Grain depots walk their yards and store rows day and night to look at doors, roofs and seals, to smell for leaking fumigant, and to receive drivers at the gate. They are short of people, and fumigated stores are unhealthy to patrol. They want an outdoor patrol and reception robot in the form of a figure astride a small quad bike, whose head is its camera. It greets visitors, shows and speaks messages, reads identity cards, measures phosphine and finds its own way. It handles nothing, so its arms need do no work.

It drives among people on concrete, in rain, grain dust and sun. Visitors will lean on it. It returns by itself to the depot's 48 V dock, whose two contacts stand 250 mm above the floor, 48 mm apart. It carries a given zoom camera of 0.3 kg.

This is a middle-priced professional machine: cost matters, but less than reliability and looks. The maker is a small builder of special machines with general machining, fabrication, plastics and assembly. Foundries, moulders, electronics houses and drive suppliers are within reach.

| Need | Target or limit |
|---|---|
| Yearly volume | 20 |
| Height | 1,500 mm |
| Width, length | at most 1,200 and 1,450 mm |
| Mass | 120 kg |
| Aisle to turn round in | 1.9 m |
| Speed | at least 1.4 m/s |
| Ground | 1 in 10 ramps, held without power; 25 mm sills; 80 mm clear under the body |
| Stop from full speed, wet concrete | within 600 mm |
| Leaning visitor | 300 N at 1.2 m height |
| Camera view | all round; 30° below level to 80° above; half a turn in 4 s |
| Run time | 8 h on one charge |
| Weather | IP54; air -20 to 40 °C, skin to 60 °C in sun |

# The design

**What the yard asks of it**

Four cases size the machine: turning on dry concrete, hitting a sill, stopping for a person, and a visitor's 300 N at 1.2 m. I use 142.6 kg for the loads, the sum of my estimates for the assemblies. That is 1,399 N, or 350 N a wheel, and already above the 120 kg asked.

The visitor's push tips with 360 N·m. With the centre of mass midway, a 650 mm wheelbase resists with 1,399 N × 0.325 m = 455 N·m. The battery, the heaviest unit, therefore lies midway between the axles. With the centre of mass 0.5 m up, a 1 in 10 ramp takes 70 N·m of that and leaves 385, too near the push's 360. So the wheelbase must grow to 750 mm, for 525 N·m, and both ends move out with it, which makes the robot 1,404 mm long. A turn then asks 25 N·m a wheel.

**Turning in 1.9 m**

Car steering is the first thought for a quad bike. Even at 45° of lock the rear axle's middle runs on a 650 mm radius. The front bumper's outer corner, 440 mm further out and 1,037 mm ahead of that axle, then sweeps a circle of 3.0 m. Skid steering turns about the middle, and the furthest point, a front bumper corner, sweeps a circle of 1.67 m. It also lets the fenders close round wheels that never steer. The price is tyre wear and torque.

**Torque at the wheel**

In a turn on the spot, friction of 0.8 gives 280 N at each tyre. The share along the wheel is 325/594 of it, 153 N, or 23 N·m at 150 mm radius. Each wheel has a 250 W, 3,000 rpm motor on a 30:1 planetary box: 0.8 N·m × 30 × 0.9 = 21.6 N·m, rated at 21, with 40 peak. A turn is thus a tenth over the rating for a few seconds, and a fifth over it on the longer wheelbase. Top speed is 100 rpm × 0.94 m = 1.57 m/s.

A 25 mm sill asks 350 N × 83 mm = 29 N·m of a front wheel, within peak. A 1 in 10 ramp needs 5 N·m a wheel to hold. The spring-applied brakes give 1.3 × 30 = 39 N·m without power.

The gearbox carries no wheel load. Its shaft drives a keyed socket in a 20 mm axle that runs in two 6204 bearings. At full bump the wheel carries about 980 N, which loads the outer bearing with 1.9 kN; its static rating is about 6.5 kN.

**Four sprung corners**

Four rigid wheels would rest on three on uneven concrete, and a skid-steered machine then loses part of its drive. Each wheel gets a trailing arm of 9.53 mm S355 plate, 140 mm from pivot to axle, with a 66 N/mm coil-over 82 mm from the pivot. That is 66 × (82/140)² = 22.6 N/mm at the wheel. Travel is 28 mm up and 8.5 mm down, ended by the damper's own stops. With 31 mm up, the front low scanner would come down to 76 mm above the floor when the front is fully down and the rear fully up, 4 mm too low.

The arms hang in folded steel towers, which drive forces try to twist. Plate stays tie the front pair to the front beam, and a box tube ties the rear pair together.

**A steel skeleton under thin skins**

A load-bearing shell would save pieces, but every seam would then carry the leaning visitor. I weld a chassis mostly of 30 × 30 × 2 tube and a figure of 40 × 40 × 2 tube, and hang the skins on them.

If the legs alone take the push, each foot sees 300 N × 0.794 m / 2 = 119 N·m. On a section modulus of about 3,470 mm³ that is 34 MPa, against 235 for S235. The cross tube under the feet takes the same moment in torsion, 38 MPa. The fixed arms, aluminium plates between shoulder bar and handlebar, close a loop to the front post. Were the whole 300 N to come down that post, it would see 71 MPa at its foot and about 90 at its lowest bolt hole.

Sleeves are welded in where bolts cross these tubes, so the bolts cannot crush them.

**Skins for twenty a year**

Injection tools for so many large, different shells would never be repaid by 20 sets. The hull, 1,200 mm long, is one ASA sheet formed over a plug to a 3 mm wall, with 3° and 5° of draft on sides and tail. The rear cover is made the same way. Fenders, column, legs, torso, arms and head are sintered PA12, 2.5 or 3 mm thick, with bosses and ribs grown in. Such halves differ a little in size, so spigots and screws have play across the seams.

From 20 °C to either extreme, ASA moves 500 mm × 72 × 10⁻⁶ × 40 = 1.4 mm against the aluminium deck plate. Two screws near the middle locate the hull. The other 26 sit in slots that point at that middle and allow 2 mm each way.

**The head turns, the camera tilts inside**

Tilting the whole head to look up would open the neck to rain. So the head pans on two 6805 bearings, and the camera tilts behind a visor. Over the middle 38 mm, the visor's faces are spheres about the camera's pivot, so the view stays alike at every tilt.

Both axes use a 42 mm stepper and a 16:64 belt: 0.5 N·m rated, about 1 peak. Panning 2.5 kg at some 130 mm radius up to 60°/s in 0.25 s takes 0.18 N·m, plus about 0.1 of drag. A steel counterweight balances the camera, so it stays put unpowered. A slip ring makes pan endless.

**Seeing people before touching them**

Low laser scanners behind both beams watch a plane 150 mm above the floor. Reaction takes 115 ms, or 181 mm at full speed. Braking at 0.35 g on wet concrete takes 359 mm more, 540 mm in all.

Bought safety edges are the last guard. They are 880 mm wide against 1,080 over the tyres, so the scanners must cover the wheel tracks. From 0.3 m/s an edge would need about 20 mm to stop the robot on dry ground but 27 on wet, and it gives 24. The safety controller therefore caps edge-guarded travel at 0.2 m/s, which needs 15.

The two stop buttons on the rear housing lie a metre behind the front edge, too far for someone who stands before the robot. A third sits on the front column, 650 mm above the floor and 125 mm behind that edge.

On dry ground only the front brakes hold once the rear wheels lift: 520 N / 142.6 kg = 0.37 g. With the axles 750 mm apart, the centre of mass must then lie below 375/0.37 = 1,010 mm, or the robot pitches over. This has to be weighed.

**Power, leads and weather**

At an estimated 228 W, eight hours take 1,824 Wh. At -20 °C LiFePO4 gives some 70 %, so a 48 V, 45 Ah pack would fall short with 1,512. The bought pack holds 60 Ah, or 2,880 Wh, and weighs 25 kg. It must not be charged cold, so it has a heater fed by the dock. The pack slides out through a door in the right sill.

Drivers and contactors stand in an open aluminium tub that drains, each sealed by itself. Computer, router and safety controller sit on the deck plate in a foam-sealed bay with a vent. Their leads leave through a split entry that passes plugs. Looms climb inside the legs, from sockets in the boots.

**Building and opening it**

Frame, loaded tub, wheel units, loaded deck plate and dressed hull go together in that order. The figure is built aside and bolted on by eight M8 screws. The leg shells, scanner, nose, handlebar, column, hips, arms and rear cover follow, and the battery goes in last. The torso's seam steps round the neck, so either half comes off with the head in place.

**Against the brief**

- Volume: met; no process here needs a hard mould.
- Height 1,500 mm, width 1,080, length 1,304, or 1,404 when lengthened: met.
- Mass: missed, about 142.6 kg against 120. The step from 45 to 60 Ah takes 5 kg of it, for 720 Wh at some 150 Wh/kg. Frame and wheel units make up about half of it, and are where to save. Will the buyer take it, since weight also resists tipping?
- Turning: met, 1.67 m, or 1.76 m with each end 50 mm further out.
- Speed: met, 1.57 m/s, or 1.4 with the cap below.
- Ramp: met by calculation. Sill: travel is enough, at 28 mm; the climb is to be tested.
- Clearance: not shown. With all four dampers closed, 94 mm stay under the tub's screw heads. With the front fully down and the rear fully up, the front low scanner, 286 mm ahead of the axle, sinks by 28 mm and by another 36.5 × 286/650 = 16, from 125 to 81 mm. The 1 mm left is too little for air-filled tyres, which flatten under load. The scanner must sit higher, by an amount to be measured on loaded tyres.
- Wet stop: 540 mm calculated on the level, to be tested. Missed down a 1 in 10 ramp, where 0.25 g is left: 181 + 502 = 683 mm. The safety controller must cap the speed at 1.4 m/s, for 161 + 400 = 561.
- Leaning visitor: missed on a 1 in 10 ramp, where 385 N·m against 360 leaves too little to spare. For the longer wheelbase, the layout of frame, tub, deck, hull and nose has to be worked out. The steel skeleton holds by calculation; the skins, and tipping on the longer wheelbase once the balance is known, are to be tested.
- Camera: pan is endless, with half a turn in about 3.3 s, and tilt runs from -35° to +90°: met to the front and back. Missed straight to the sides, where the figure's shoulders hide what lies more than about 25° below level. Shoulders and arms must sit some 60 mm lower; where speakers, neck bracket and handlebar then go has to be worked out.
- Eight hours: met on paper with a new pack, at -20 °C too, with 2,880 Wh × 0.7 = 2,016 against 1,824 needed. Aged by a tenth it gives 1,814, so it must be replaced before then. That 60 Ah and the heater fit the case of 500 × 220 × 150 mm is to be checked with the pack's maker. To be tested, above all with a cold pack.
- IP54 and temperature: to be tested. No unit is rated for explosive dust: the buyer must say whether any route enters such a zone, which would need other units.
- Dock contacts: height and spacing met, 250 mm and 48 mm. They lie 35 mm inside the rear safety edge, so the reach is to be tested at the dock.
- Reception, phosphine, finding its way: screen, speakers, card reader, gas sensor, scanners and the 0.3 kg camera are in the model; their work is to be tested with the software.
- Cost: not costed.

Known weak spot:

- The screen lies 650 mm behind the front edge, and 700 once the front moves out, a long reach for a visitor. It must come forward, or voice and card must do for every answer.

**Next**

The model that follows still lacks the first three of these; all four hold up its release:

1. Axles and both ends further out, with frame, hull and fenders to suit.
2. Lower shoulders and arms.
3. Front low scanner higher, speed capped, the screen's reach settled.
4. The buyer's answers on mass and dust zones.

design.py (build123d, millimetres) builds the pieces and their assembly, and ends with product, the parts list, where each made piece names the folder of its shop programs. Its other words: bodies: what moves as one, the first standing still; joins: how the copies of a body hold; joints: a tree, each at 0 in the pose drawn; stops: copies that meet at the end of a range; loops: pins that close a linkage; couples: gears, screws, belts and cables; rolls: how it runs on the floor; springs: their two ends; cables: drawn only; order: each copy with the way it comes from, and how far; show: about six seconds of the product at work; along: threaded on before the wire is fixed; carries: the load of its use; yearly: how many are made in a year; spec: the ratings, loads, sizes and flows of such a product; drives: what moves each axis; tools: tool points with their payload. Part 1 of 6:

FILE: design.py
"""Patrol robot for grain depots: a styled rider on a sprung four-wheel skid-steer base, with a pan-tilt camera for its head."""

import math
from bisect import bisect
from functools import cache
from itertools import accumulate

from build123d import *


# The robot faces -y. "Right" and "left" are the +x and the -x side.

# ---------------------------------------------------------------- sizes: skin
WALL, THIN = 3, 2.5  # formed and large printed shells; small printed shells
GAP, BOND = 0.3, 0.1  # between panels; a bond line
DECK, RIM = 405, 218  # heights of the hull's top and of its lower edge
HULL_FRONT, HULL_BACK, HULL_HALF = -655, 545, 446  # at the rim
HOOD_SLOPE, HOOD_R, TAIL_DRAFT, TAIL_R, SIDE_DRAFT = 64, 140, 5, 135, 3
SHOULDER_CHAMFER, HULL_EDGE_R = 28, 12
FENDER_HALF, FENDER_R, FENDER_FALL, FENDER_LOW, FENDER_SEAM, FENDER_LIP, SILL = 522, 200, 11, 180, -10, 15, 262
FRONT_ARCH, REAR_ARCH = (-295, -378, 177), (330, 340, 155)  # y of the inner and the outer centre, and their height
FENDER_CREST, FENDER_CREST_R, FENDER_TAIL = (419, 438), 160, 427  # a fender's inner edge is blunt between these x on the hull's shoulder, and ends at this x on its tail
NOSE_TOP, NOSE_LOW, NOSE_BACK = 562, 223, -329
NOSE_FACE = (-661, -592)  # y of the face at its foot and at its top
NOSE_ROWS = [(NOSE_LOW, 202), (300, 174), (400, 158), (NOSE_TOP, 145)]  # z, half width of the face
PLAN_TAPER, COLUMN_TAPER, COLUMN_HALF = 5.5, 4, 141  # the sides close in toward the back and toward the top
COLUMN_FOOT, COLUMN_KNEE, COLUMN_SLOPE, COLUMN_TOP, COLUMN_KNEE_R = -562, (-540, 702), 42.5, 930, 90
COLUMN_BACK = [(-236, COLUMN_TOP), (-218, 600), (-140, DECK)]
SCANNER_Y, DRUM_R, DRUM_LOW, DRUM_LEAN, BROW_Z = -564, 84, 450, 20, (591, 632)
SONAR_Z, POD_X, POD_Y, POD_Z, POD_L = 388, 300, -588, 387, 98
LAMP_X, LAMP_Z, LAMP_OVAL, LAMP_BEAD = 300, 303, (142, 114), (4, 2.5)  # the bead: wide, high
BADGE_OVAL, BADGE_T, FACE_SCREW_X, FOOT_GROOVE = (116, 86), 3, 73, (4, 1.2)  # the groove under the brow: wide, deep
READER_SIZE, READER_AT, STRIP_SIZE, STRIP_AT = (164, 196), 176, (176, 24), 306  # "at": up the slope from the knee
COVER_FRONT, COVER_BACK, COVER_HALF, COVER_POD, COVER_FLANGE, COVER_DRAFT, COVER_SKIRT = 180, 388, 360, 228, 16, 7, 40  # the skirt is cut away
COVER_POD_TOP, COVER_RIDGE = (520, 543), [(COVER_FRONT + 12, 506), (275, 508), (COVER_BACK - 6, 464)]
VENT_AT, VENT_CAP = (-38, 455), (36, 14)  # on the front of the rear housing
LEG_X, LEG_W, LEG_DEEP, BOOT_W, KNEE_W, KNEE_R, CUFF = 228, 94, 76, 144, 156, 55, (3, 118)  # the cuff: proud of the shin, and how far up it
SOLE = (2, 9)  # round each boot: proud, high
SOLE_Y, KNEE, HIP = 80, (20, 667), (130, 792)  # the leg's centre line: y at the deck, then (y, z)
HIP_DRUM, HIP_DRUM_R, HIP_DRUM_X = (130, 800), 56, (135, 286)
BOOT = [(-128, DECK), (-124, 470), (28, 502), (118, 468), (158, 440), (158, DECK)]
TORSO_LOW, TORSO_MID, BARREL, BARREL_R, BARREL_X = 912, 84, (92, 1157), 92, (192, 286)
ARMPIT = [(BARREL_X[0], 44), (212, 30), (226, 15), (242, 4), (260, 0)]  # x, and how far a shoulder's barrel sags there to blend into the flank
TORSO_ROWS = [  # z, half width, front, back, fullness
    (TORSO_LOW, 186, -48, 192, 4.5), (950, 209, -52, 200, 4.5), (1020, 223, -46, 207, 4.5), (1090, 230, -39, 208, 4.5),
    (1135, 232, -33, 204, 4.5), (1170, 230, -24, 194, 4.5), (1200, 226, -2, 174, 4.5), (1224, 221, 27, 146, 4.5), (1238, 216, 56, 116, 4.5), (1243, 210, 76, 94, 4.5)]
HIP_ROWS = [(762, 150, 44, 176, 4), (790, 168, 20, 188, 4), (850, 166, 2, 188, 4), (885, 166, -14, 186, 4), (TORSO_LOW, 178, -36, 186, 4.5)]
SOUND_Y, SOUND_SLOT, SOUND_PITCH = 46, (26, 3), 6  # four slots in each shoulder
SCREEN_AT, SCREEN_LEAN, FRAME_SIZE, FRAME_DROP = (-60, 1060), 6, (390, 250), 16  # the frame's middle lies below the screen's
BEZEL, DISPLAY = (350, 182), (296, 140)
NECK_Y, HEAD_Z, HEAD_R, HEAD_TURN = 90, 1374, 126, -18
CROWN, FLANKS = 9, [(450, 9), (156, 36)]  # the head is a true sphere for so many degrees to each side; radius and angle of the arcs from there to each ear
COLLAR_R, COLLAR_LOW, COLLAR_TOP, CHIN = 95, 1172, 1257.5, -113
VISOR_HALF, VISOR_CHORD, VISOR_TILT, VISOR_T = 95, 20, 25, 3  # the window reaches from 53 degrees down to 13 past the crown
EAR_X, EAR_R, EAR_END, EAR_TIP, EAR_TIP_R = 158, 60, 197, 212, 31
ARM_ROOT, ARM_FALL, ARM_T = (108, 1157), 35, 48  # the arms' top plane passes through (y, z) and falls toward the front
SHOULDER, ELBOW, WRIST = (356, -4), (405, -192), (321, -378)  # in that plane
SHOULDER_R, ELBOW_R, WRIST_R, UPPER_W, LINK_W, DOME_H = 68, 79, 58, 150, 54, 30
CAP_D, WRIST_CAP_D, CAP_T, ARM_EDGE_R = 64, 58, 4, 2
FOREARM_END, FOREARM_FRONT, FOREARM_BACK = 204, [(309, -459), (204, -490)], [(250, -360), (204, -378)]
THUMB = [(232, -452), (210, -416), (174, -390), (130, -378), (104, -394), (136, -418), (172, -441), (192, -478), (222, -478)]
BAR_D, BAR_STRAIGHT, BAR_ANGLE, BAR_REACH, BAR_BEND_R = 30, 92, 29, 300, 75
BUMPER_HALF, BUMPER_Z, BUMPER_H, BUMPER_T = 440, 198, 36, 47
TYRE_D, TYRE_W, TRACK, WHEELBASE = 300, 85, 995, 650

# ---------------------------------------------------------------- sizes: inside, all
LIGHT, SHEET, PLATE, FOOT_T, HEAVY = 2.28, 3.04, 4.76, 6.35, 9.53  # sheet and plate gauges
BEND_R, EDGE_BREAK = {LIGHT: 2.5, SHEET: 4}, 0.3  # cut edges that a hand meets are broken by so much
CLEAR = {3: 3.4, 4: 4.5, 5: 5.5, 6: 6.6, 8: 9, 10: 10.5}  # clearance holes
CHASSIS_TUBE, BEAM_TUBE, FIGURE_TUBE = (30, 30, 2, 3), (30, 50, 2, 3), (40, 40, 2, 4)  # width, height, wall, corner radius
SLEEVE, SLEEVE_HOLE, TIGHT = (10, 1.5), 10.2, 0.02  # tube welded in and dressed flush where a bolt passes a hollow section; a bearing seat's interference
FRAME_LOW, FRAME_Z, FRAME_TOP, RAIL_X, RAIL_Y = 360, 375, 390, 399, (-500, 400)
POST_Y, POST_TOP, CROSS_HOLES = -278, 880, (100, 270)
BEAM_Y, BEAM_Z, BEAM_HALF, STAY_PITCH, STAY_LEAN = (-650, 530), 190, 440, 75, 45  # between a front tower's two stays, and the rear stays' lean
TIE_TUBE, TIE_Z, TIE_HALF = (30, 30, 1.5, 3), 235, 418  # across the rear towers, above the swing arms at full bump
CARRIER_T, EDGE_BOLTS, EDGE_LEAD = 12, (135, 368), 200  # the safety edge's rail, and the x of its bolts and of its lead
SWING, SWING_RANGE, DAMPER_AT = 140, (-3.5, 11.5), 82  # pivot to axle; droop and bump in degrees; pivot to damper
SWING_R, PIVOT_R, BOSS_Z, BOSS_D, BOSS_NECK, BUSH_D, JOURNAL_D = 47, 22, (-71, 23), 28, 25, 18, 16  # with its bushes the boss has 0.8 of end play
TOWER_W, TOWER_Y, TOWER_LOW = 96.8, (-32, 22, 38), -24  # between the cheeks; web, cheek at the pivot and at the top
DAMPER_PIN_D, DAMPER_PIN_L, DAMPER_BOSS_D, DAMPER_BOSS_HOLE = 10, 20, 16, 16.27  # a 41/64 inch drill
EYE_D, EYE_W, DAMPER_END, SPRING_SEATS, SPRING_D, SPRING_WIRE, SPRING_TURNS = 22, 20, -130, (-173, -40), 30, 6.5, 10
WHEEL_BEARING, WHEEL_BEARING_Z = (20, 47, 14, 28.6), (30, 70)  # 6204: bore, outside, width, inner ring
HOUSING_D, HOUSING_FLANGE, HOUSING_Z, HOUSING_WAY, CLIP_GROOVE = 58, 90, (-12, 95), 41, (49.5, 1.85)
GEARBOX_PILOT, GEARBOX_CIRCLE, GEARBOX_SHAFT, GEARBOX_KEY, MOTOR_SIDE, GEARMOTOR_L = 50, 70, 14, 5, 60, 248  # 60 mm planetary flange
SOCKET_KEYWAY, SOCKET_RELIEF = 9.3, (20, 4.15)  # DIN 6885 keyway 5 P9 in a bore of 14, from the axis; the groove that it runs out into: diameter, wide
PILOT_PLAY = 0.5  # the gearbox finds its place by its shaft in the axle, and is screwed tight there
SOCKET_D, SOCKET_Z, AXLE_SHOULDER, AXLE_THREAD, AXLE_Z_END = 36, (-7, 25), (28, 28), (16, 2, 114), 143  # shoulder: diameter, start; thread: diameter, pitch, start
KEY_SIZE, KEY_Z, KEY_DEEP, HUB_KEYWAY = (6, 6, 20), 102, 3.5, 12.8  # DIN 6885 A
HUB_NECK, HUB_FLANGE, HUB_Z, HUB_PILOT, WHEEL_CIRCLE, RIM_DISC, BEAD_D, RIM_W = 30, 92, (101.5, 111.5, 118), 40, 70, 4, 152, 60
TUB_HALF, TUB_LOW, TUB_LAP, TUB_FLANGE, TUB_NOTCH, GLAND_X, GLAND_Z, GLAND_D = 391, 125, 16, 31, 290, 60, 295, 20  # the rear flange ends short of the towers
HATCH_HALF, HATCH_TOP, DOOR_HALF, DOOR_TOP, DOOR_BOLTS = 114, 285, 141, 314, ((128, 150), (70, 298))  # the battery's way out, through the tub's right wall and the sill
ISOLATOR_AT, ISOLATOR_D, ISOLATOR_DEEP, ISOLATOR_COLLAR = (-62, 165), 32, 45, (44, 10)  # under the left sill
BATTERY, STRAP_W, STRAP_X, STRAP_FOOT, PAD_T, STOP_ANGLE, STOP_BOLTS = (500, 220, 150), 30, -215, 28, 3, (80, 30), (18, 25)
DECK_PLATE_Y, DECK_WINDOW, STANDOFF_HOLE, CLINCH = (-500, 410), ((245, -405), (230, 110)), {3: 4.2, 5: 7.1}, {5: (6.4, 8.7, 2), 6: (8.7, 11, 4)}  # clinch nuts: shank, body, height
GROMMET_HOLE, GROMMET_BORE, LOOM_X, LOOM_Z, RISER = 40, 32, (215, 140, 270, 0), 322, (-55, -222)  # open grommets, which pass a plug: in the tub's walls, and in the deck beside the post
ENTRY_AT, ENTRY, ENTRY_WINDOW, ENTRY_BOLTS = (245, 250), (147, 58, 17), (112, 36), (130, 32)  # split cable entry, on the cut-out of a 24-pole heavy-duty connector
FOOT_SOCKET_AT, FOOT_SOCKET_D, FOOT_PLUG = (25, -6), 16, (20, 55)  # in the deck, inside the boots
HULL_SCREWS = [(280, -310), (320, -310), (318, -100), (142, -100), (318, 110), (135, 30)]  # these show
NOSE_SCREWS, COVER_SCREWS = [(92, -342), (92, -462)], [(x, y) for x in (67, 200, 335) for y in (171, 397)]
HULL_ANCHOR, COVER_ANCHORS = HULL_SCREWS[-1], COVER_SCREWS[:2]  # these screws locate hull and cover; under the others the ASA slides as it grows and shrinks
ANCHOR_HOLE, HULL_SLOT, COVER_HOLE = 6, (9, 6), 7  # at those screws; at the others, in the hull and in the cover
HULL_WINDOWS = [((0, 284), (670, 174)), ((0, -262), (170, 136)), ((LEG_X, 62), (132, 172)), ((-LEG_X, 62), (132, 172))]  # middle, size
WINDOW_R, LAMP_HOLE, LAMP_D, LAMP_L, LAMP_SUNK, LENS_T = 6, 100, 70, 36, 22, 2
BODY_SPACER, COVER_SPACER, GAS_PORT_UP, RELEASE_AT = (16, 4), (5.3, 10, 2), 75, (-268, 95)  # tube round each standoff; ring that limits the squeeze of the cover's gasket
BAY_SEAL, COVER_GASKET = (8, 14), (22, 3)  # wide, thick; both are squeezed by a third
SONAR_D, SONAR_FACE, SONAR_L, REAR_SONAR_X, REAR_Z, CHARGER, CHARGER_PLATE = 22, 26, 18, 250, 250, (120, 40, 14), (140, 58)
SCANNER_LOW, SCANNER_BODY, SCANNER_HEAD, SCANNER_BOLTS, SCANNER_GAP = 462, 120, 150, 64, 3  # the gap lies above and below its window
SCANNER_ARM_Z, SCANNER_ARM_END, SCANNER_FOOT, LEVEL_CIRCLE, LEVEL_STUD = 456, -498, (112, (-602, -450)), 100, 35  # the foot: wide, from and to y
LOW_SCANNER, LOW_SCANNER_HEAD, LOW_SCANNER_FLANGE, LOW_SCANNER_PITCH = (100, 100, 42), (80, 38), (136, 5), (118, 64)  # case; window: diameter, high; flange: wide, thick
LOW_SCANNER_Z, LOW_SCANNER_SETBACK, FIELD_WINDOW = 205, 58, (92, 76)  # its flange's height, its axis behind the beam, and the opening in its shelf
SHELF_W, COLUMN_BOLTS, BAR_BOLTS, BAR_PLATE = 110, (620, 720), 30, (60, 86)
FOOT, FOOT_BOLTS, HIP_BAR_HALF, SHOULDER_BAR_HALF, SHOULDER_BOLTS, GRIP_BOLTS = (100, 110), (72, 80), 258, 380, (322, 364), (240, 282)
TUBE_CAP, BREATHER = (48, 62), 4  # a plate between a slanted tube end and the narrower bar that it meets; the hole that vents a tube which is welded shut
BOSS, BOSS_DEEP, SEAT, PILOT, SMALL_PILOT, SPIGOT = 13, 18, 4, 3.3, 2.3, 8.5  # screw bosses in the shells
SEAM_HOLE, SEAM_WELL, SPIGOT_PLAY, STEP_GAP = 5.5, 9.5, 1.5, 0.5  # for a seam screw's shank and head, round its spigot, and beside the torso's step: two sintered halves differ by up to 1.2
SHELL_WASHER, WASHER_WELL = (6.4, 12, 1.6), 13  # under the M6 bolts that hold printed shells
SPINE_BOLTS, SHELF_Z, VESA, SCREEN_CASE, SCREEN_SUNK, GASKET_T, CLAMP_SPAN = (948, 980, 1085), 1000, 75, (360, 192, 36), 6.4, 5, 206  # the gasket is squeezed by a third
WELL_GAP, NECK_SEAL, SHOULDER_SEAL, BAR_PLAY = 2, (3, 8), (3.5, 10), 2.5  # foam: wide, thick; each is squeezed into its gap
WAIST_WINDOW, WAIST_SEAL_T, WAIST_BITE, WAIST_LEADS, SEAM_FLANGE = (140, 60), 10, 4, (52, 38), (9, 3)  # the flange along the torso's seam: wide, thick
UPSTAND_R, BRIM_R, CHIN_RIM, NECK_GAP = 33, 45, 2, 1.5  # the neck's labyrinth: the collar's bore and brim, the rim on the head's floor, and the gap between them
SPEAKER_AT, SPEAKER_PITCH, SPEAKER_CONE, MIC_AT, MIC_D = (176, 65, 1194), 42, 44, (143, -114), 9.7
SPEAKER_GASKET, GASKET_GAP, GASKET_STOP = (54, 3), 2, 6  # foam: side, thick; bosses of this height and diameter round the screws limit its squeeze to a third
DUCT_W, DUCT_DEEP, DUCT_FLOOR, DRAIN_D, DRAIN_X, DRAIN_LEAN = 46, 8, (1170, 1164), 6, 190, 32  # the sound duct before each speaker; its floor at the inner and the outer side
NECK_TOP, NECK_HALF, NECK_SPAN, NECK_TONGUE, COLLAR_BOLTS = 1193, 52, (58, 154), (26, 6), (36, 142)
PAN_BEARING, PAN_GAP, PAN_BODY, PAN_FLANGE, PAN_CIRCLE, PAN_LIP = (25, 37, 7, 28.8), 19, 46, (64, 5), 55, (33, 2)  # 6805
SPINDLE_LOW, SPINDLE_BORE, SPINDLE_FLANGE, SPINDLE_PILOT, YOKE_CIRCLE = -24, 16, (56, 6), 22, 42
SPINDLE_GROOVE, SPINDLE_CLIP_T = (23.9, -21.3, -20), 1.2  # DIN 471 circlip 25: diameter, from, to
SET_SCREW_Z, FLAT_W, FLAT_DEEP, FLAG_T = -8, 6.35, 0.8, 1.2  # a flat on each shaft takes its pulley's first set screw
BELT_PITCH, BELT_W, TEETH, BELT_SPAN, BELT_Z = 2, 6, (16, 64), 58, -15.5  # a GT2 belt of 100 teeth
NEMA_SIDE, NEMA_L, NEMA_PITCH, NEMA_PILOT, NEMA_SHAFT, HOME_TURN, HOME_SCREWS = 42.3, 34, 31, 22, (5, 24), 125, (38, 45)  # NEMA 17
YOKE_HALF, YOKE_LOW, YOKE_W, YOKE_TOP, EAR_BOLT_Y, EAR_POST, HEAD_LAP, HEAD_LAP_END = 85, -100, (50, 100), 38, 40, 60, 6, 73
TILT_BEARING, TILT_SEAT, TILT_FLANGE_T, TILT_SPIGOT, TILT_SCREWS = (10, 30, 9, 16.7), (52, 10.5), 6, 36, 44  # 1200, self-aligning, for the cheeks are bent
CRADLE_HALF, CRADLE_Y, CRADLE_TOP, CAMERA, CAMERA_BOLTS, LENS = 33, (-45, 60), 20, (50, 90, 60), (28, 50), (50, -98)
WEIGHT, WEIGHT_Y, WEIGHT_THREAD = (50, 12, 44), 53, 10  # balances lens and hood, so that the camera stays put without power
TRUNNION_FLANGE, TRUNNION_CIRCLE, TRUNNION_PILOT, TRUNNION_SHOULDER, HOOD_D, HOOD_Y, HOOD_SCREW_Y = (30, 4), 22, 12, 14, 104, (-108, -24), -35
PCB_T, POWER_BOARD, POWER_BOARD_AT, HEAD_BOARD, HEAD_BOARD_Y, PCB_INSET, PCB_LIFT = 1.6, (150, 72), (85, 238), (104, 80), 56, 5, 10
POWER_PLUGS = {"supply": (-56, -26), "switch": (-38, -26), "figure": (-12, -26), "head": (4, -26), "scanner": (20, -26), "left lamp": (36, -26), "right lamp": (54, -26),
               "computer": (-52, 26), "relay": (-36, 26), "router": (-20, 26), "brakes": (-4, 26), "control": (36, 28)}
HEAD_PLUGS = {"supply": (-26, 33), "link": (20, 33), "pan motor": (38, 14), "tilt motor": (38, -14), "pan home": (6, -33), "tilt home": (27, -33)}
DRIVER_PORTS = ("motor 1", "CAN out", "STO", "48 V", "logic", "brake supply", "encoders", "CAN in", "motor 2")
SAFETY_PORTS = ("reset", "left stop", "right stop", "supply", "contactor 1", "contactor 2", "front edge", "rear edge", "scanner field", "figure", "head motors", "brake supply", "front stop",
                "brakes 1", "brakes 2", "logic 1", "release", "logic 2", "STO 1", "STO 2", "encoders 1", "encoders 2", "front field", "rear field", "state")
SOCKET_ROW = 15  # more sockets than these stand in two rows
UNITS = {  # cases as sold: size, pitch of the four M4 holes underneath, sockets, cooling fins
    "Motor driver": ((150, 110, 42), (130, 80), len(DRIVER_PORTS), 9), "Contactor": ((60, 50, 58), (44, 34), 4, 0), "Fuse box": ((150, 60, 45), (130, 44), 8, 0),
    "Converter": ((120, 90, 40), (100, 70), 2, 7), "Charge diode": ((70, 40, 25), (54, 24), 2, 0), "Precharge resistor": ((50, 30, 16), (38, 18), 2, 0),
    "Computer": ((180, 125, 52), (160, 100), 15, 12), "Router": ((110, 78, 28), (90, 58), 4, 0),
    "Safety relay": ((116, 150, 45), (96, 130), len(SAFETY_PORTS), 0), "Inertial unit": ((44, 44, 20), (32, 32), 1, 0), "Gas module": ((70, 60, 45), (54, 44), 3, 0)}

sin, cos, tan = (lambda degrees, f=f: f(math.radians(degrees)) for f in (math.sin, math.cos, math.tan))
UP = (Align.CENTER, Align.CENTER, Align.MIN)
DOWN = (Align.CENTER, Align.CENTER, Align.MAX)
SIDES = (1, -1)
ARM_PLANE = Plane((0, *ARM_ROOT), (1, 0, 0), (0, -sin(ARM_FALL), cos(ARM_FALL)))
SCREEN_PLANE = Plane((0, *SCREEN_AT), (1, 0, 0), (0, -cos(SCREEN_LEAN), sin(SCREEN_LEAN)))
SLOPE_PLANE = Plane((0, *COLUMN_KNEE), (1, 0, 0), (0, -sin(COLUMN_SLOPE), cos(COLUMN_SLOPE)))
HOOD_PLANE = Plane((0, HULL_FRONT + (LAMP_Z - RIM) / tan(HOOD_SLOPE), LAMP_Z), (1, 0, 0), (0, -sin(HOOD_SLOPE), cos(HOOD_SLOPE)))
HEAD = Pos(0, NECK_Y, HEAD_Z) * Rot(0, 0, HEAD_TURN)
AXLE_Z, AXLE_Y, RAIL_IN = TYRE_D / 2, (-WHEELBASE / 2, WHEELBASE / 2), RAIL_X - CHASSIS_TUBE[0] / 2
CROSS_Y = (AXLE_Y[0] - SWING - 20, POST_Y, SOLE_Y, AXLE_Y[1] - SWING - 20, RAIL_Y[1] - CHASSIS_TUBE[0] / 2)
TUB_Y, TUB_FLOOR, DECK_TOP, COVER_Z = (POST_Y + TUB_LAP, CROSS_Y[3] - TUB_LAP), TUB_LOW + LIGHT, FRAME_TOP + LIGHT, DECK + COVER_SPACER[2]
SHELF_BOLTS = (SCANNER_ARM_Z - BAR_BOLTS, SCANNER_ARM_Z + BAR_BOLTS)
POST_FRONT, POST_BACK = POST_Y - CHASSIS_TUBE[0] / 2, POST_Y + CHASSIS_TUBE[0] / 2
DAMPER_L, ANKLE_Z, FIGURE_HALF = FRAME_Z - AXLE_Z, FRAME_TOP + HEAVY + FOOT_T, FIGURE_TUBE[0] / 2
SHIN_LEAN = math.degrees(math.atan2(KNEE[0] - SOLE_Y, KNEE[1] - ANKLE_Z))
THIGH_LEAN = math.degrees(math.atan2(HIP[0] - KNEE[0], HIP[1] - KNEE[1]))
COLUMN_RISE = math.degrees(math.atan2(COLUMN_KNEE[1] - NOSE_TOP, COLUMN_KNEE[0] - COLUMN_FOOT))
CORE_TOP = PLATE - ARM_T  # the arm core's upper face, in the arms' plane
BAR_H, BAR_Y = CORE_TOP + BAR_D / 2, POST_FRONT - PLATE - BAR_D / 2
BAR_V = (BAR_Y - ARM_ROOT[0] + BAR_H * sin(ARM_FALL)) / cos(ARM_FALL)
BAR_Z = ARM_PLANE.from_local_coords((0, BAR_V, BAR_H)).Z
SHOULDER_BAR = ARM_PLANE * Pos(0, SHOULDER[1], CORE_TOP + FIGURE_HALF)
HIP_BAR_Z = HIP[1] + PLATE + FIGURE_HALF
TORSO_SEAM, SPINE_LOW = SHOULDER_BAR.position.Y, HIP_BAR_Z + FIGURE_HALF
SPINE_TOP = ARM_ROOT[1] + (CORE_TOP - PLATE) / cos(ARM_FALL) + (HIP[0] - ARM_ROOT[0]) * tan(ARM_FALL)
SCREEN_BACK = SCREEN_PLANE * Pos(0, 0, -SCREEN_SUNK - SCREEN_CASE[2])
VISOR = Rot(90 - VISOR_TILT, 0, 0)  # in the head


# ---------------------------------------------------------------- sketches and lofts
def outline(points, radii=0, inset=0):
    """A polygon with its sides moved in by inset and its corners rounded; the radii are those before the inset."""
    corners = [Vector(*p) for p in points]
    way = 1 if sum(a.cross(b).Z for a, b in zip(corners, corners[1:] + corners[:1])) > 0 else -1
    moved, rounds = [], []
    for k, corner in enumerate(corners):
        into, out = (corner - corners[k - 1]).normalized(), (corners[(k + 1) % len(corners)] - corner).normalized()
        normal = Vector(-into.Y - out.Y, into.X + out.X) * way
        moved.append(corner + normal * (inset / (1 + into.dot(out))))
        radius = radii[k] if isinstance(radii, (list, tuple)) else radii
        rounds.append(radius and radius - inset * way * math.copysign(1, into.cross(out).Z))
    with BuildSketch() as sketch:
        Polygon(*moved[::way], align=None)
        for corner, radius in zip(moved, rounds):
            if radius > 0:
                fillet(sketch.vertices().sort_by_distance(corner)[0], radius)
    return sketch.sketch


def oval(size, inset=0):
    """An oval of four arcs."""
    a, b = size[0] / 2, size[1] / 2
    end = b * (a + b) / (2 * a) - 0.1 * (a - b)
    side = ((a - end) ** 2 + b * b - end * end) / (2 * (b - end))
    turn = math.degrees(math.atan2(side - b, a - end))
    with BuildSketch() as sketch:
        with BuildLine():
            for s in SIDES:
                CenterArc((s * (a - end), 0), end - inset, 90 - 90 * s - turn, 2 * turn)
                CenterArc((0, s * (b - side)), side - inset, 90 - 90 * s + turn, 180 - 2 * turn)
        make_face()
    return sketch.sketch


def section(z, half, front, back, fullness):
    """A level outline between an ellipse (fullness 2) and a box."""
    mid, edges = min(max(TORSO_MID, front + 4), back - 4), []
    for deep in (front - mid, back - mid):
        turns = [k * math.pi / 400 for k in range(401)]
        fine = [Vector(half * math.copysign(abs(math.cos(t)) ** (2 / fullness), math.cos(t)), mid + deep * round(math.sin(t), 9) ** (2 / fullness), z) for t in turns]
        run = [0, *accumulate((b - a).length for a, b in zip(fine, fine[1:]))]
        spots = [(bisect(run, s := run[-1] * k / 16) - 1, s) for k in range(1, 16)]
        points = [fine[0], *(fine[i] + (fine[i + 1] - fine[i]) * ((s - run[i]) / (run[i + 1] - run[i])) for i, s in spots), fine[-1]]
        edges.append(Edge.make_spline(points, [Vector(0, way * math.copysign(min(run[-1] / 16, 1.5 * abs(deep)), deep), 0) for way in SIDES], parameters=list(range(17)), scale=False))
    return Wire(edges)


def flowing(rows, inset=0, count=16):
    """A smooth solid through level sections, taken at even steps on curves that never overshoot the rows."""
    if inset:
        slope = lambda k, i: (rows[min(k + 1, len(rows) - 1)][i] - rows[max(k - 1, 0)][i]) / (rows[min(k + 1, len(rows) - 1)][0] - rows[max(k - 1, 0)][0])
        rows = [(r[0], *(r[i] + way * inset * math.hypot(1, slope(k, i)) for i, way in ((1, -1), (2, 1), (3, -1))), r[4]) for k, r in enumerate(rows)]
    steps = [math.hypot(b[0] - a[0], max(abs(v - u) for u, v in zip(a[1:4], b[1:4]))) for a, b in zip(rows, rows[1:])]
    rates = [[(v - u) / h for u, v in zip(a, b)] for a, b, h in zip(rows, rows[1:], steps)]
    slopes = [rates[0], *([2 * p * q / (p + q) if p * q > 0 else 0 for p, q in zip(a, b)] for a, b in zip(rates, rates[1:])), rates[-1]]
    sections = []
    for i in range(count):
        s, k = i * sum(steps) / (count - 1), 0
        while k < len(steps) - 1 and s > steps[k]:
            s, k = s - steps[k], k + 1
        t, h = s / steps[k], steps[k]
        sections.append(section(*((1 + 2 * t) * (1 - t) ** 2 * a + t * (1 - t) ** 2 * h * p + t * t * (3 - 2 * t) * b + t * t * (t - 1) * h * q for a, b, p, q in zip(rows[k], rows[k + 1], slopes[k], slopes[k + 1]))))
    return Solid.make_loft(sections)


def block(x, y, z, mode=Mode.ADD):
    """A box between two x, two y and two z, in the part being built."""
    with Locations((sum(x) / 2, sum(y) / 2, sum(z) / 2)):
        return Box(abs(x[1] - x[0]), abs(y[1] - y[0]), abs(z[1] - z[0]), mode=mode)


def at(point, axis=(0, 0, 1), x=None):
    """The place whose z points along axis."""
    return Location(Plane(point, x_dir=x, z_dir=axis))


def pins(places, d, start, end, mode=Mode.ADD):
    """Round bosses from start to end along each place's z, in the part being built."""
    with Locations(*[place * Pos(0, 0, (start + end) / 2) for place in places]):
        return Cylinder(d / 2, abs(end - start), mode=mode)


def holes(places, d, start, end):
    return pins(places, d, start, end, Mode.SUBTRACT)


def grid(dx, dy, z=0):
    return [Pos(s * dx / 2, t * dy / 2, z) for s in SIDES for t in SIDES]


def ring(d, count, z=0, start=45):
    return [Rot(0, 0, start + 360 * k / count) * Pos(d / 2, 0, z) for k in range(count)]


def pairs(points, z=0):
    """Each (x, y) on the right and on the left."""
    return [Pos(s * x, y, z) for x, y in points for s in SIDES]


def each(outer, inner):
    return [a * b for a in outer for b in inner]


FLIP = Rot(180, 0, 0)


def strip(points, t):
    """The section of bent sheet: points lie on one face, and the metal to the left of them."""
    line = [Vector(*p) for p in points]
    ways = [(b - a).normalized() for a, b in zip(line, line[1:])]
    turns = list(zip(ways[:1] + ways, ways + ways[-1:]))
    other = [p + Vector(-a.Y - b.Y, a.X + b.X) * (t / (1 + a.dot(b))) for p, (a, b) in zip(line, turns)]
    radii = [[0, *(BEND_R[t] + t * (s * a.cross(b).Z > 0) for a, b in turns[1:-1]), 0] for s in SIDES]
    return outline([(p.X, p.Y) for p in line + other[::-1]], radii[0] + radii[1][::-1])


def turned(profile):
    """A body of revolution about z, from (radius, z) points."""
    with BuildPart() as body:
        revolve(Plane.XZ * outline(profile), Axis.Z)
    return body.part


def tube(section, length, start=0, end=0):
    """Box tube along z from 0, with its two mitres."""
    wide, high, wall, corner = section
    with BuildPart() as body:
        with BuildSketch(Plane.XY.offset(-wide)):
            RectangleRounded(wide, high, corner)
            RectangleRounded(wide - 2 * wall, high - 2 * wall, corner - wall, mode=Mode.SUBTRACT)
        extrude(amount=length + 2 * wide)
        split(bisect_by=Plane((0, 0, 0), z_dir=(-sin(start), 0, cos(start))), keep=Keep.TOP)
        split(bisect_by=Plane((0, 0, length), z_dir=(-sin(end), 0, cos(end))), keep=Keep.BOTTOM)
    return body.part


def across(section, heights, way=(1, 0, 0)):
    """Places on a tube's face, for holes through both walls."""
    return [at((way[0] * section[0] / 2, way[1] * section[1] / 2, z), way) for z in heights]


def seam_bosses(places, reach, deep=BOSS_DEEP, rib=70):
    """Leaves a boss standing in the room being built, for each screw across a seam, with a rib along its x to the wall."""
    holes(places, BOSS, -deep, reach)
    if rib:
        with Locations(*[place * Pos(rib / 2, 0, 0) for place in places]):
            Box(rib, WALL, 2 * deep - 4, mode=Mode.SUBTRACT)


def screw_ways(places, seat=SEAT, deep=BOSS_DEEP - 3):
    """Counterbore, clearance hole and pilot for thread-forming screws whose heads lie seat above each place."""
    holes(places, SEAM_WELL, seat, 200)
    holes(places, SEAM_HOLE, 0, seat)
    holes(places, PILOT, -deep, 0)


def spigots(screws, side):
    """The side of the screws' heads (1) has spigots, and the other their sockets."""
    if side > 0:
        pins(screws, SPIGOT, -1.5, 0)
        holes(screws, SEAM_HOLE, -2, 1)
    else:
        holes(screws, SPIGOT + SPIGOT_PLAY, -2, 0)


def shell_half(shell, seam, screws, side):
    """One side of a shell."""
    with BuildPart() as half:
        add(shell)
        split(bisect_by=seam, keep=Keep.TOP if side > 0 else Keep.BOTTOM)
        spigots(screws, side)
    return half.part


def other_hand(part):
    with BuildPart() as mirrored:
        mirror(part, Plane.YZ)
    return mirrored.part


# ---------------------------------------------------------------- the skin: outer bodies, and with an inset the rooms inside them
def hull_front(z):
    return HULL_FRONT + (z - RIM) / tan(HOOD_SLOPE)


def hull_back(z):
    return HULL_BACK - (z - RIM) * tan(TAIL_DRAFT)


def hull_side(z):
    return HULL_HALF - (z - RIM) * tan(SIDE_DRAFT)


def nose_face(z):
    return NOSE_FACE[0] + (NOSE_FACE[1] - NOSE_FACE[0]) * (z - NOSE_LOW) / (NOSE_TOP - NOSE_LOW)


@cache
def hull_body(inset=0, low=RIM):
    side = [(hull_front(low), low), (hull_back(low), low), (hull_back(DECK), DECK), (hull_front(DECK), DECK)]
    front = [(hull_side(low), low), (hull_side(DECK + 20), DECK + 20), (-hull_side(DECK + 20), DECK + 20), (-hull_side(low), low)]
    with BuildPart() as body:
        extrude(Plane.YZ * outline(side, [0, 0, TAIL_R, HOOD_R], inset), HULL_HALF + 20, both=True)
        extrude(Plane.XZ * outline(front, 0, inset), -HULL_FRONT + 100, both=True, mode=Mode.INTERSECT)
        shoulders = lambda: [e for e in body.edges() if abs(e.center().X) > HULL_HALF / 2 and e.center().Z > low + inset + 1]
        chamfer(shoulders(), SHOULDER_CHAMFER - inset * (2 - math.sqrt(2)))
        fillet([e for e in shoulders() if e.bounding_box().size.X < SHOULDER_CHAMFER / 2], HULL_EDGE_R - inset)
    return body.part


def fender_side(arch, inset):
    """The side view of a fender: an arch over the wheel that runs out into the sill."""
    inner, outer, z = arch
    way, low = math.copysign(1, outer), FENDER_LOW - 60
    corners = [(FENDER_SEAM - 40 * way, low), (outer + way * FENDER_R, low), (outer + way * FENDER_R, z + FENDER_R), (inner - way * FENDER_R * tan(25), z + FENDER_R)]
    corners += [(corners[-1][0] - way * (z + FENDER_R - SILL) / tan(50), SILL), (FENDER_SEAM - 40 * way, SILL)]
    return outline(corners, [0, 0, FENDER_R, FENDER_R, 45, 0], inset)


@cache
def fender_body(arch, inset=0):
    root = HULL_HALF - 42
    with BuildPart() as body:
        loft([Plane.YZ.offset(x) * fender_side(arch, inset - (FENDER_HALF - x) * tan(FENDER_FALL)) for x in (root - inset, FENDER_HALF - inset)], ruled=True)
        rim = [e for e in body.faces().sort_by(Axis.X)[-1].edges() if e.center().Z > FENDER_LOW - 30 and abs(e.center().Y - FENDER_SEAM) > 45]
        fillet(rim, 8 - inset)
    return body.part


@cache
def nose_body(inset=0):
    """The raised middle of the nose, with the scanner's drum."""
    sections = []
    for z, half in NOSE_ROWS:
        z += -20 if z == NOSE_LOW and inset else -inset if z == NOSE_TOP else 0
        back, narrow = NOSE_BACK + 20, half - (NOSE_BACK + 20 - nose_face(z)) * tan(PLAN_TAPER)
        sections.append(Plane.XY.offset(z) * outline([(-half, nose_face(z)), (half, nose_face(z)), (narrow, back + 2 * inset), (-narrow, back + 2 * inset)], [12, 12, 0, 0], inset))
    with BuildPart() as body:
        loft(sections)
        fillet([e for e in body.edges().group_by(Axis.Z)[-1] if e.center().Y < NOSE_BACK], 7 - inset)
        for z, y in ((DRUM_LOW + inset, SCANNER_Y - DRUM_LEAN), (NOSE_TOP - inset, SCANNER_Y)):
            with BuildSketch(Plane.XY.offset(z)):
                with Locations((0, y)):
                    Circle(DRUM_R - inset)
        loft()
    return body.part


def column_side(inset):
    """The column's side view, run on below the deck."""
    low = DECK - 20
    crest = (COLUMN_KNEE[0] + (COLUMN_TOP - COLUMN_KNEE[1]) / tan(COLUMN_SLOPE), COLUMN_TOP)
    (y0, z0), (y1, z1) = COLUMN_BACK[1:]
    corners = [(COLUMN_FOOT - (NOSE_TOP - low) / tan(COLUMN_RISE), low), COLUMN_KNEE, crest, *COLUMN_BACK[:2], (y1 + (y1 - y0) * (z1 - low) / (z0 - z1), low)]
    return Plane.YZ * outline(corners, [0, COLUMN_KNEE_R, 40, 22, 200, 0], inset)


@cache
def column_body(inset=0):
    """The front column, with the brow over the scanner."""
    with BuildPart() as body:
        extrude(column_side(inset), 2 * COLUMN_HALF, both=True)
        for s in SIDES:
            split(bisect_by=Plane((s * COLUMN_HALF, COLUMN_FOOT, NOSE_TOP), z_dir=(s, tan(PLAN_TAPER), tan(COLUMN_TAPER))).offset(-inset), keep=Keep.BOTTOM)
        fillet([e for e in body.edges() if abs(e.center().X) > 50 and e.center().Z > DECK], 9 - inset)
        add(brow_body(inset))
    return body.part


def brow_body(inset):
    with BuildPart() as body:
        with Locations((0, SCANNER_Y, BROW_Z[0] + inset)):
            Cylinder(DRUM_R - inset, BROW_Z[1] - BROW_Z[0] - 2 * inset, align=UP)
        fillet(body.edges().group_by(Axis.Z)[-1], 24 - inset)
    return body.part


@cache
def pod_body(inset=0):
    """A teardrop fairing on the hood, for an ultrasonic sensor."""
    with BuildPart() as body:
        for behind, wide, high, sink in ((inset, 62, 52, 0), (45, 64, 54, -1), (100, 48, 42, 1), (150 - 6 * inset, 22, 20, 6)):
            with BuildSketch(Plane.XZ.offset(-POD_Y - behind)):
                with Locations((0, POD_Z - sink)):
                    Ellipse(wide / 2 - inset, high / 2 - inset)
        loft()
        if not inset:
            fillet(body.edges().group_by(Axis.Y)[0], 7)
    return body.part


def cover_hump(side, half, inset):
    """A drafted hump of the rear cover between two x."""
    low, top = DECK - COVER_SKIRT, DECK + 200
    front = [(half[0] - (DECK - low) * tan(COVER_DRAFT), low), (half[1] + (DECK - low) * tan(COVER_DRAFT), low), (half[1] - (top - DECK) * tan(COVER_DRAFT), top), (half[0] + (top - DECK) * tan(COVER_DRAFT), top)]
    foot = (DECK - low) * tan(COVER_DRAFT)
    with BuildPart() as body:
        extrude(Plane.YZ * outline([(COVER_FRONT - foot, low), *side, (COVER_BACK + foot, low)], 0, inset), COVER_HALF + 20, both=True)
        extrude(Plane.XZ * outline(front, 0, inset), 2 * COVER_BACK, both=True, mode=Mode.INTERSECT)
        fillet([e for e in body.edges() if e.center().Z > low + inset + 1], 11 - inset)
    return body.part


@cache
def cover_body(inset=0):
    """The housing behind the legs: a wedge between two taller pods."""
    lean = lambda z: (z - DECK) * tan(COVER_DRAFT)
    pod = [(COVER_FRONT + lean(COVER_POD_TOP[0]), COVER_POD_TOP[0]), (COVER_BACK - lean(COVER_POD_TOP[1]), COVER_POD_TOP[1])]
    with BuildPart() as body:
        add(cover_hump(pod, (COVER_POD, COVER_HALF), inset))
        mirror(about=Plane.YZ)
        add(cover_hump(COVER_RIDGE, (-COVER_HALF + 40, COVER_HALF - 40), inset))
    return body.part


def leg_limb(inset):
    """Shin and thigh, from inside the boot to inside the hip."""
    shin, thigh = (Vector(sin(a), cos(a)) for a in (SHIN_LEAN, THIGH_LEAN))
    line = [Vector(*KNEE) - shin * 230, Vector(*KNEE), Vector(*HIP) + thigh * (2 * inset - 24)]
    across = [Vector(w.Y, -w.X) * (LEG_DEEP / 2) for w in (shin, (shin + thigh) / (1 + shin.dot(thigh)), thigh)]
    corners = [p + a for p, a in zip(line, across)] + [p - a for p, a in zip(line, across)][::-1]
    with BuildPart() as body:
        extrude(Plane.YZ * outline([(p.X, p.Y) for p in corners], 0, inset), LEG_W / 2 - inset, both=True)
        fillet([e for e in body.edges() if e.length > LEG_W + 10], 8 - inset)
    return body.part


def barrel(centre, radius, half, edge, inset):
    """A drum across the robot, with rounded ends."""
    with BuildPart() as body:
        with Locations(at((sum(half) / 2, *centre), (1, 0, 0))):
            Cylinder(radius - inset, half[1] - half[0] - 2 * inset)
        fillet(body.edges().filter_by(GeomType.CIRCLE), edge - inset)
    return body.part


@cache
def leg_body(inset=0):
    sole = [(y, z - 20 * (z == DECK)) for y, z in BOOT]
    with BuildPart() as body:
        extrude(Plane.YZ * outline(sole, [0, 38, 20, 40, 20, 0], inset), BOOT_W / 2 - inset, both=True)
        fillet([e for e in body.edges() if abs(e.center().X) > 1 and e.center().Z > DECK - 10], 9 - inset)
        add(leg_limb(inset))
        if not inset:  # cuff and sole
            with BuildSketch(Plane(SHIN).offset(CUFF[1])):
                RectangleRounded(LEG_DEEP + 2 * CUFF[0], LEG_W + 2 * CUFF[0], 8 + CUFF[0])
            extrude(amount=-CUFF[1] / 2)
            with BuildSketch(Plane.XY.offset(DECK + SOLE[1])):
                with Locations((0, (BOOT[0][0] + BOOT[-1][0]) / 2)):
                    RectangleRounded(BOOT_W + 2 * SOLE[0], BOOT[-1][0] - BOOT[0][0] + 2 * SOLE[0], 9 + SOLE[0])
            extrude(amount=-2 * SOLE[1])
        add(barrel(KNEE, KNEE_R, (-KNEE_W / 2, KNEE_W / 2), 18, inset))
    return body.part


def screen_frame(inset):
    wide, high = FRAME_SIZE[0] / 2, FRAME_SIZE[1] / 2
    corners = [(-wide, -high - FRAME_DROP), (wide, -high - FRAME_DROP), (wide, high - FRAME_DROP), (-wide, high - FRAME_DROP)]
    with BuildPart() as body:
        extrude(SCREEN_PLANE.offset(-inset) * outline(corners, [62, 62, 14, 14], inset), -60)
        fillet(body.faces().sort_by(Axis.Y)[0].edges(), 6 - inset)
    return body.part


def shoulder_body(inset):
    """The right shoulder's barrel, whose underside blends into the flank."""
    radius = BARREL_R - inset
    with BuildPart() as body:
        for x, sag in ARMPIT:
            with BuildSketch(Plane.YZ.offset(x + inset * (x == BARREL_X[0]))):
                with BuildLine():
                    CenterArc(BARREL, radius, 0, 180)
                    EllipticalCenterArc(BARREL, radius, radius + sag * (1 - inset / 40), start_angle=180, arc_size=180)
                make_face()
        loft()
        extrude(body.faces().sort_by(Axis.X)[-1], BARREL_X[1] - inset - ARMPIT[-1][0])
        for end in (0, -1):
            fillet(body.faces().sort_by(Axis.X)[end].edges(), (12, 16)[end] - inset)
    return body.part


@cache
def trunk_body(inset=0):
    rows = TORSO_ROWS if not inset else [(TORSO_LOW + inset, *TORSO_ROWS[0][1:]), *TORSO_ROWS[1:-1]]
    with BuildPart() as body:
        add(flowing(rows, inset))
        add([shoulder_body(inset), other_hand(shoulder_body(inset))])
    return body.part


@cache
def torso_body(inset=0):
    with BuildPart() as body:
        add(trunk_body(inset))
        add(screen_frame(inset))
    return body.part


@cache
def hip_body(inset=0):
    rows = HIP_ROWS if not inset else [(HIP_ROWS[0][0] + inset, *HIP_ROWS[0][1:]), *HIP_ROWS[1:-1], (TORSO_LOW + 2, *HIP_ROWS[-1][1:])]
    with BuildPart() as body:
        add(flowing(rows, inset, 9))
        for s in SIDES:
            add(barrel(HIP_DRUM, HIP_DRUM_R, sorted(s * x for x in HIP_DRUM_X), 8, inset))
    return body.part


@cache
def egg(inset=0):
    """The head's ball, drawn out along the line through the ears. Its middle band, which the camera looks through at every tilt, is a sphere about the camera's pivot."""
    with BuildPart() as body:
        with BuildSketch():
            with BuildLine():
                crown, ends = CenterArc((0, 0), HEAD_R - inset, 90 - CROWN, 2 * CROWN), []
                for s, end in zip(SIDES, (0, 1)):
                    spot, way = crown @ end, crown % end * -s
                    for radius, angle in FLANKS:
                        arc = JernArc(spot, way, radius - inset, -s * angle)
                        spot, way = arc @ 1, arc % 1
                    ends.append(spot)
                Polyline(ends[0], (ends[0].X, 0), (ends[1].X, 0), ends[1])
            make_face()
            Rectangle(2 * (EAR_X - inset), 4 * HEAD_R, mode=Mode.INTERSECT)
        revolve(axis=Axis.X)
    return body.part


@cache
def ear_body(inset=0):
    with BuildPart() as body:
        profile = [(0, -inset), (EAR_R, -inset), (EAR_R - 4, EAR_END - EAR_X), (EAR_TIP_R, EAR_END - EAR_X), (EAR_TIP_R - 2, EAR_TIP - EAR_X), (0, EAR_TIP - EAR_X)]
        if inset:
            profile = [(0, 0), (EAR_R - inset, 0), (EAR_R - 4 - inset, EAR_END - EAR_X - inset), (0, EAR_END - EAR_X - inset)]
        revolve(Plane.XZ * outline(profile, [0, 0, 20 - inset, 0] if inset else [0, 0, 20, 0, 11, 0]), Axis.Z)
    return body.part


def bearing_of(a, b):
    return math.degrees(math.atan2(b[1] - a[1], b[0] - a[0]))


def upper_arm_plan(inset=0):
    length = math.dist(SHOULDER, ELBOW)
    with BuildSketch() as plan:
        with Locations(Pos(*SHOULDER) * Rot(0, 0, bearing_of(SHOULDER, ELBOW))):
            add(outline([(-32, -UPPER_W / 2 + 8), (length, -UPPER_W / 2 - 4), (length, UPPER_W / 2 + 4), (-32, UPPER_W / 2 + 8)], [10, 0, 0, 10], inset))
        for centre, radius in ((SHOULDER, SHOULDER_R + 0.5), (ELBOW, ELBOW_R + 6)):
            with Locations(centre):
                Circle(radius - inset)
        with Locations((BARREL_X[1] + 1 + inset, 0)):  # flat toward the torso
            Rectangle(200, 240, align=(Align.MAX, Align.CENTER), mode=Mode.SUBTRACT)
    return plan.sketch


def forearm_plan(inset=0):
    """The link from the elbow, and the curved forearm. The inset's room is open at the elbow."""
    length = math.dist(WRIST, ELBOW)
    start, finish = [(WRIST[0] + WRIST_R * cos(a), WRIST[1] + WRIST_R * sin(a)) for a in (-32, 125)]
    with BuildSketch() as plan:
        with BuildLine():
            ThreePointArc(start, *FOREARM_FRONT)
            Line(FOREARM_FRONT[1], FOREARM_BACK[1])
            ThreePointArc(*FOREARM_BACK[::-1], finish)
            ThreePointArc(finish, (WRIST[0] + WRIST_R * cos(45), WRIST[1] + WRIST_R * sin(45)), start)
        make_face()
        if inset:
            offset(amount=-inset)
        with Locations(Pos(*WRIST) * Rot(0, 0, bearing_of(WRIST, ELBOW))):
            Rectangle(length, LINK_W - 2 * inset, align=(Align.MIN, Align.CENTER))
    return plan.sketch


def dome(radius, inset=0):
    """A joint housing on the upper arm, flat on top for its cap."""
    flat = CAP_D / 2 + 5
    with BuildPart() as body:
        with BuildSketch(Plane.XZ):
            with BuildLine():
                Polyline((flat - inset / 3, DOME_H - inset), (0, DOME_H - inset), (0, -5), (radius - inset, -5), (radius - inset, 0))
                RadiusArc((radius - inset, 0), (flat - inset / 3, DOME_H - inset), -(radius - 22 - inset))
            make_face()
        revolve(axis=Axis.Z)
    return body.part


# ---------------------------------------------------------------- frame, tub and deck
RAIL_HOLES = across(CHASSIS_TUBE, [y - SWING + DAMPER_AT - RAIL_Y[0] for y in AXLE_Y])
CROSS_TUBE_HOLES = across(CHASSIS_TUBE, [RAIL_IN + s * x for x in CROSS_HOLES for s in SIDES])
BEAM_HOLES = [at((BEAM_TUBE[0] / 2, BUMPER_Z - BEAM_Z, BEAM_HALF + x), (1, 0, 0)) for x in (*(s * x for x in EDGE_BOLTS for s in SIDES), EDGE_LEAD)]
POST_HOLES = across(CHASSIS_TUBE, [z - FRAME_TOP for z in (*SHELF_BOLTS, *COLUMN_BOLTS, BAR_Z - BAR_BOLTS, BAR_Z + BAR_BOLTS)])


def make_rail():
    with BuildPart() as rail:
        add(tube(CHASSIS_TUBE, RAIL_Y[1] - RAIL_Y[0]))
        holes(RAIL_HOLES, DAMPER_BOSS_HOLE, -CHASSIS_TUBE[0], 0)
    return rail.part

def make_damper_boss():
    """Welded through the rail and dressed flush; the damper's shoulder screw is drawn tight against it."""
    with BuildPart() as piece:
        pins([Pos()], DAMPER_BOSS_D, -CHASSIS_TUBE[0], 0)
        holes([Pos()], 8, -CHASSIS_TUBE[0], 0)  # tapped M8
    return piece.part


def make_cross_tube():
    with BuildPart() as cross:
        add(tube(CHASSIS_TUBE, 2 * RAIL_IN))
        holes(CROSS_TUBE_HOLES, SLEEVE_HOLE, -CHASSIS_TUBE[0], 0)
    return cross.part


def make_post():
    with BuildPart() as post:
        add(tube(CHASSIS_TUBE, POST_TOP - FRAME_TOP))
        holes(POST_HOLES, SLEEVE_HOLE, -CHASSIS_TUBE[0], 0)
    return post.part


def crush_sleeve(length):
    with BuildPart() as piece:
        pins([Pos()], SLEEVE[0], -length, 0)
        holes([Pos()], SLEEVE[0] - 2 * SLEEVE[1], -length, 0)
    return piece.part


def make_short_sleeve():
    return crush_sleeve(CHASSIS_TUBE[0])


def make_long_sleeve():
    return crush_sleeve(FIGURE_TUBE[0])


def tapped_sleeve(length):
    with BuildPart() as piece:
        pins([Pos()], SLEEVE[0], -length, 0)
        holes([Pos()], 6, -length, 0)  # tapped M6 from both ends
    return piece.part


def make_threaded_sleeve():
    """Takes a deck screw from above and a tub bolt from below."""
    return tapped_sleeve(CHASSIS_TUBE[0])


def make_spine_sleeve():
    """Takes the back's bolt and the shelf's, so that each comes off alone."""
    return tapped_sleeve(FIGURE_TUBE[0])


def make_impact_beam():
    with BuildPart() as beam:
        add(tube(BEAM_TUBE, 2 * BEAM_HALF))
        holes(BEAM_HOLES, SLEEVE_HOLE, -BEAM_TUBE[0], 0)
    return beam.part


def make_pivot_tower():
    """A channel that hangs from the frame, its outer cheek under the rail's outer wall; its origin lies on the swing arm's pivot."""
    half, (web, low, high), top = TOWER_W / 2 + SHEET, TOWER_Y, FRAME_LOW - AXLE_Z
    with BuildPart() as tower:
        extrude(Plane.XY.offset(TOWER_LOW) * strip([(-half, high), (-half, web), (half, web), (half, high)], SHEET), top - TOWER_LOW, dir=(0, 0, 1))
        cheek = [(web - 1, TOWER_LOW), (low, TOWER_LOW), (low, top / 2), (high, top - 20), (high, top), (web - 1, top)]
        extrude(Plane.YZ * outline(cheek, [0, 16, 0, 0, 0, 0]), half, both=True, mode=Mode.INTERSECT)
        holes([at((0, 0, 0), (1, 0, 0))], CLEAR[10], -half, half)
    return tower.part


def make_front_stay():
    """One stands before each cheek of a front tower, so that the beam holds the tower against twisting."""
    beam, tower, half = BEAM_Y[0] + BEAM_TUBE[0] / 2, AXLE_Y[0] - SWING + TOWER_Y[0], BEAM_TUBE[1] / 2 - 4
    with BuildPart() as stay:
        extrude(outline([(beam, BEAM_Z - half), (tower, BEAM_Z - half), (tower, BEAM_Z + 80), (beam, BEAM_Z + half)]), PLATE)
    return stay.part


def make_tower_tie():
    """Welded across the edges of all four rear cheeks, it holds both towers against twisting."""
    return tube(TIE_TUBE, 2 * TIE_HALF)


REAR_STAY_L, REAR_STAY_Y = (FRAME_LOW - BEAM_Z) / cos(STAY_LEAN), BEAM_Y[1] - BEAM_TUBE[0] / 2 - (FRAME_LOW - BEAM_Z) * tan(STAY_LEAN)
STAY_VENT = across(CHASSIS_TUBE, [REAR_STAY_L - 10], (-1, 0, 0))


def make_rear_stay():
    """A box strut from the rail's underside down to the rear beam, welded all round at both ends: it is as strong sideways as it is fore and aft."""
    with BuildPart() as stay:
        add(tube(CHASSIS_TUBE, REAR_STAY_L, STAY_LEAN, STAY_LEAN - 90))
        holes(STAY_VENT, BREATHER, -CHASSIS_TUBE[2], 0)
    return stay.part


LOW_SCANNER_BOLTS = grid(*LOW_SCANNER_PITCH)


def make_field_shelf():
    """Welded by its edge behind an impact beam; a low scanner hangs under it, and its origin lies on that scanner's axis."""
    half, reach = LOW_SCANNER_FLANGE[0] / 2, LOW_SCANNER_SETBACK
    with BuildPart() as shelf:
        with BuildSketch():
            add(outline([(-half, -reach), (half, -reach), (half, reach), (-half, reach)], [8, 8, 0, 0]))
            RectangleRounded(*FIELD_WINDOW, 10, mode=Mode.SUBTRACT)
        extrude(amount=PLATE)
        holes(LOW_SCANNER_BOLTS, 5, 0, PLATE)  # tapped M5
    return shelf.part


def foot_plate(thickness, hole):
    with BuildPart() as plate:
        with BuildSketch():
            RectangleRounded(*FOOT, 8)
        extrude(amount=thickness)
        holes(grid(*FOOT_BOLTS), hole, 0, thickness)
    return plate.part


def make_foot_pad():
    return foot_plate(HEAVY, 8)  # tapped M8
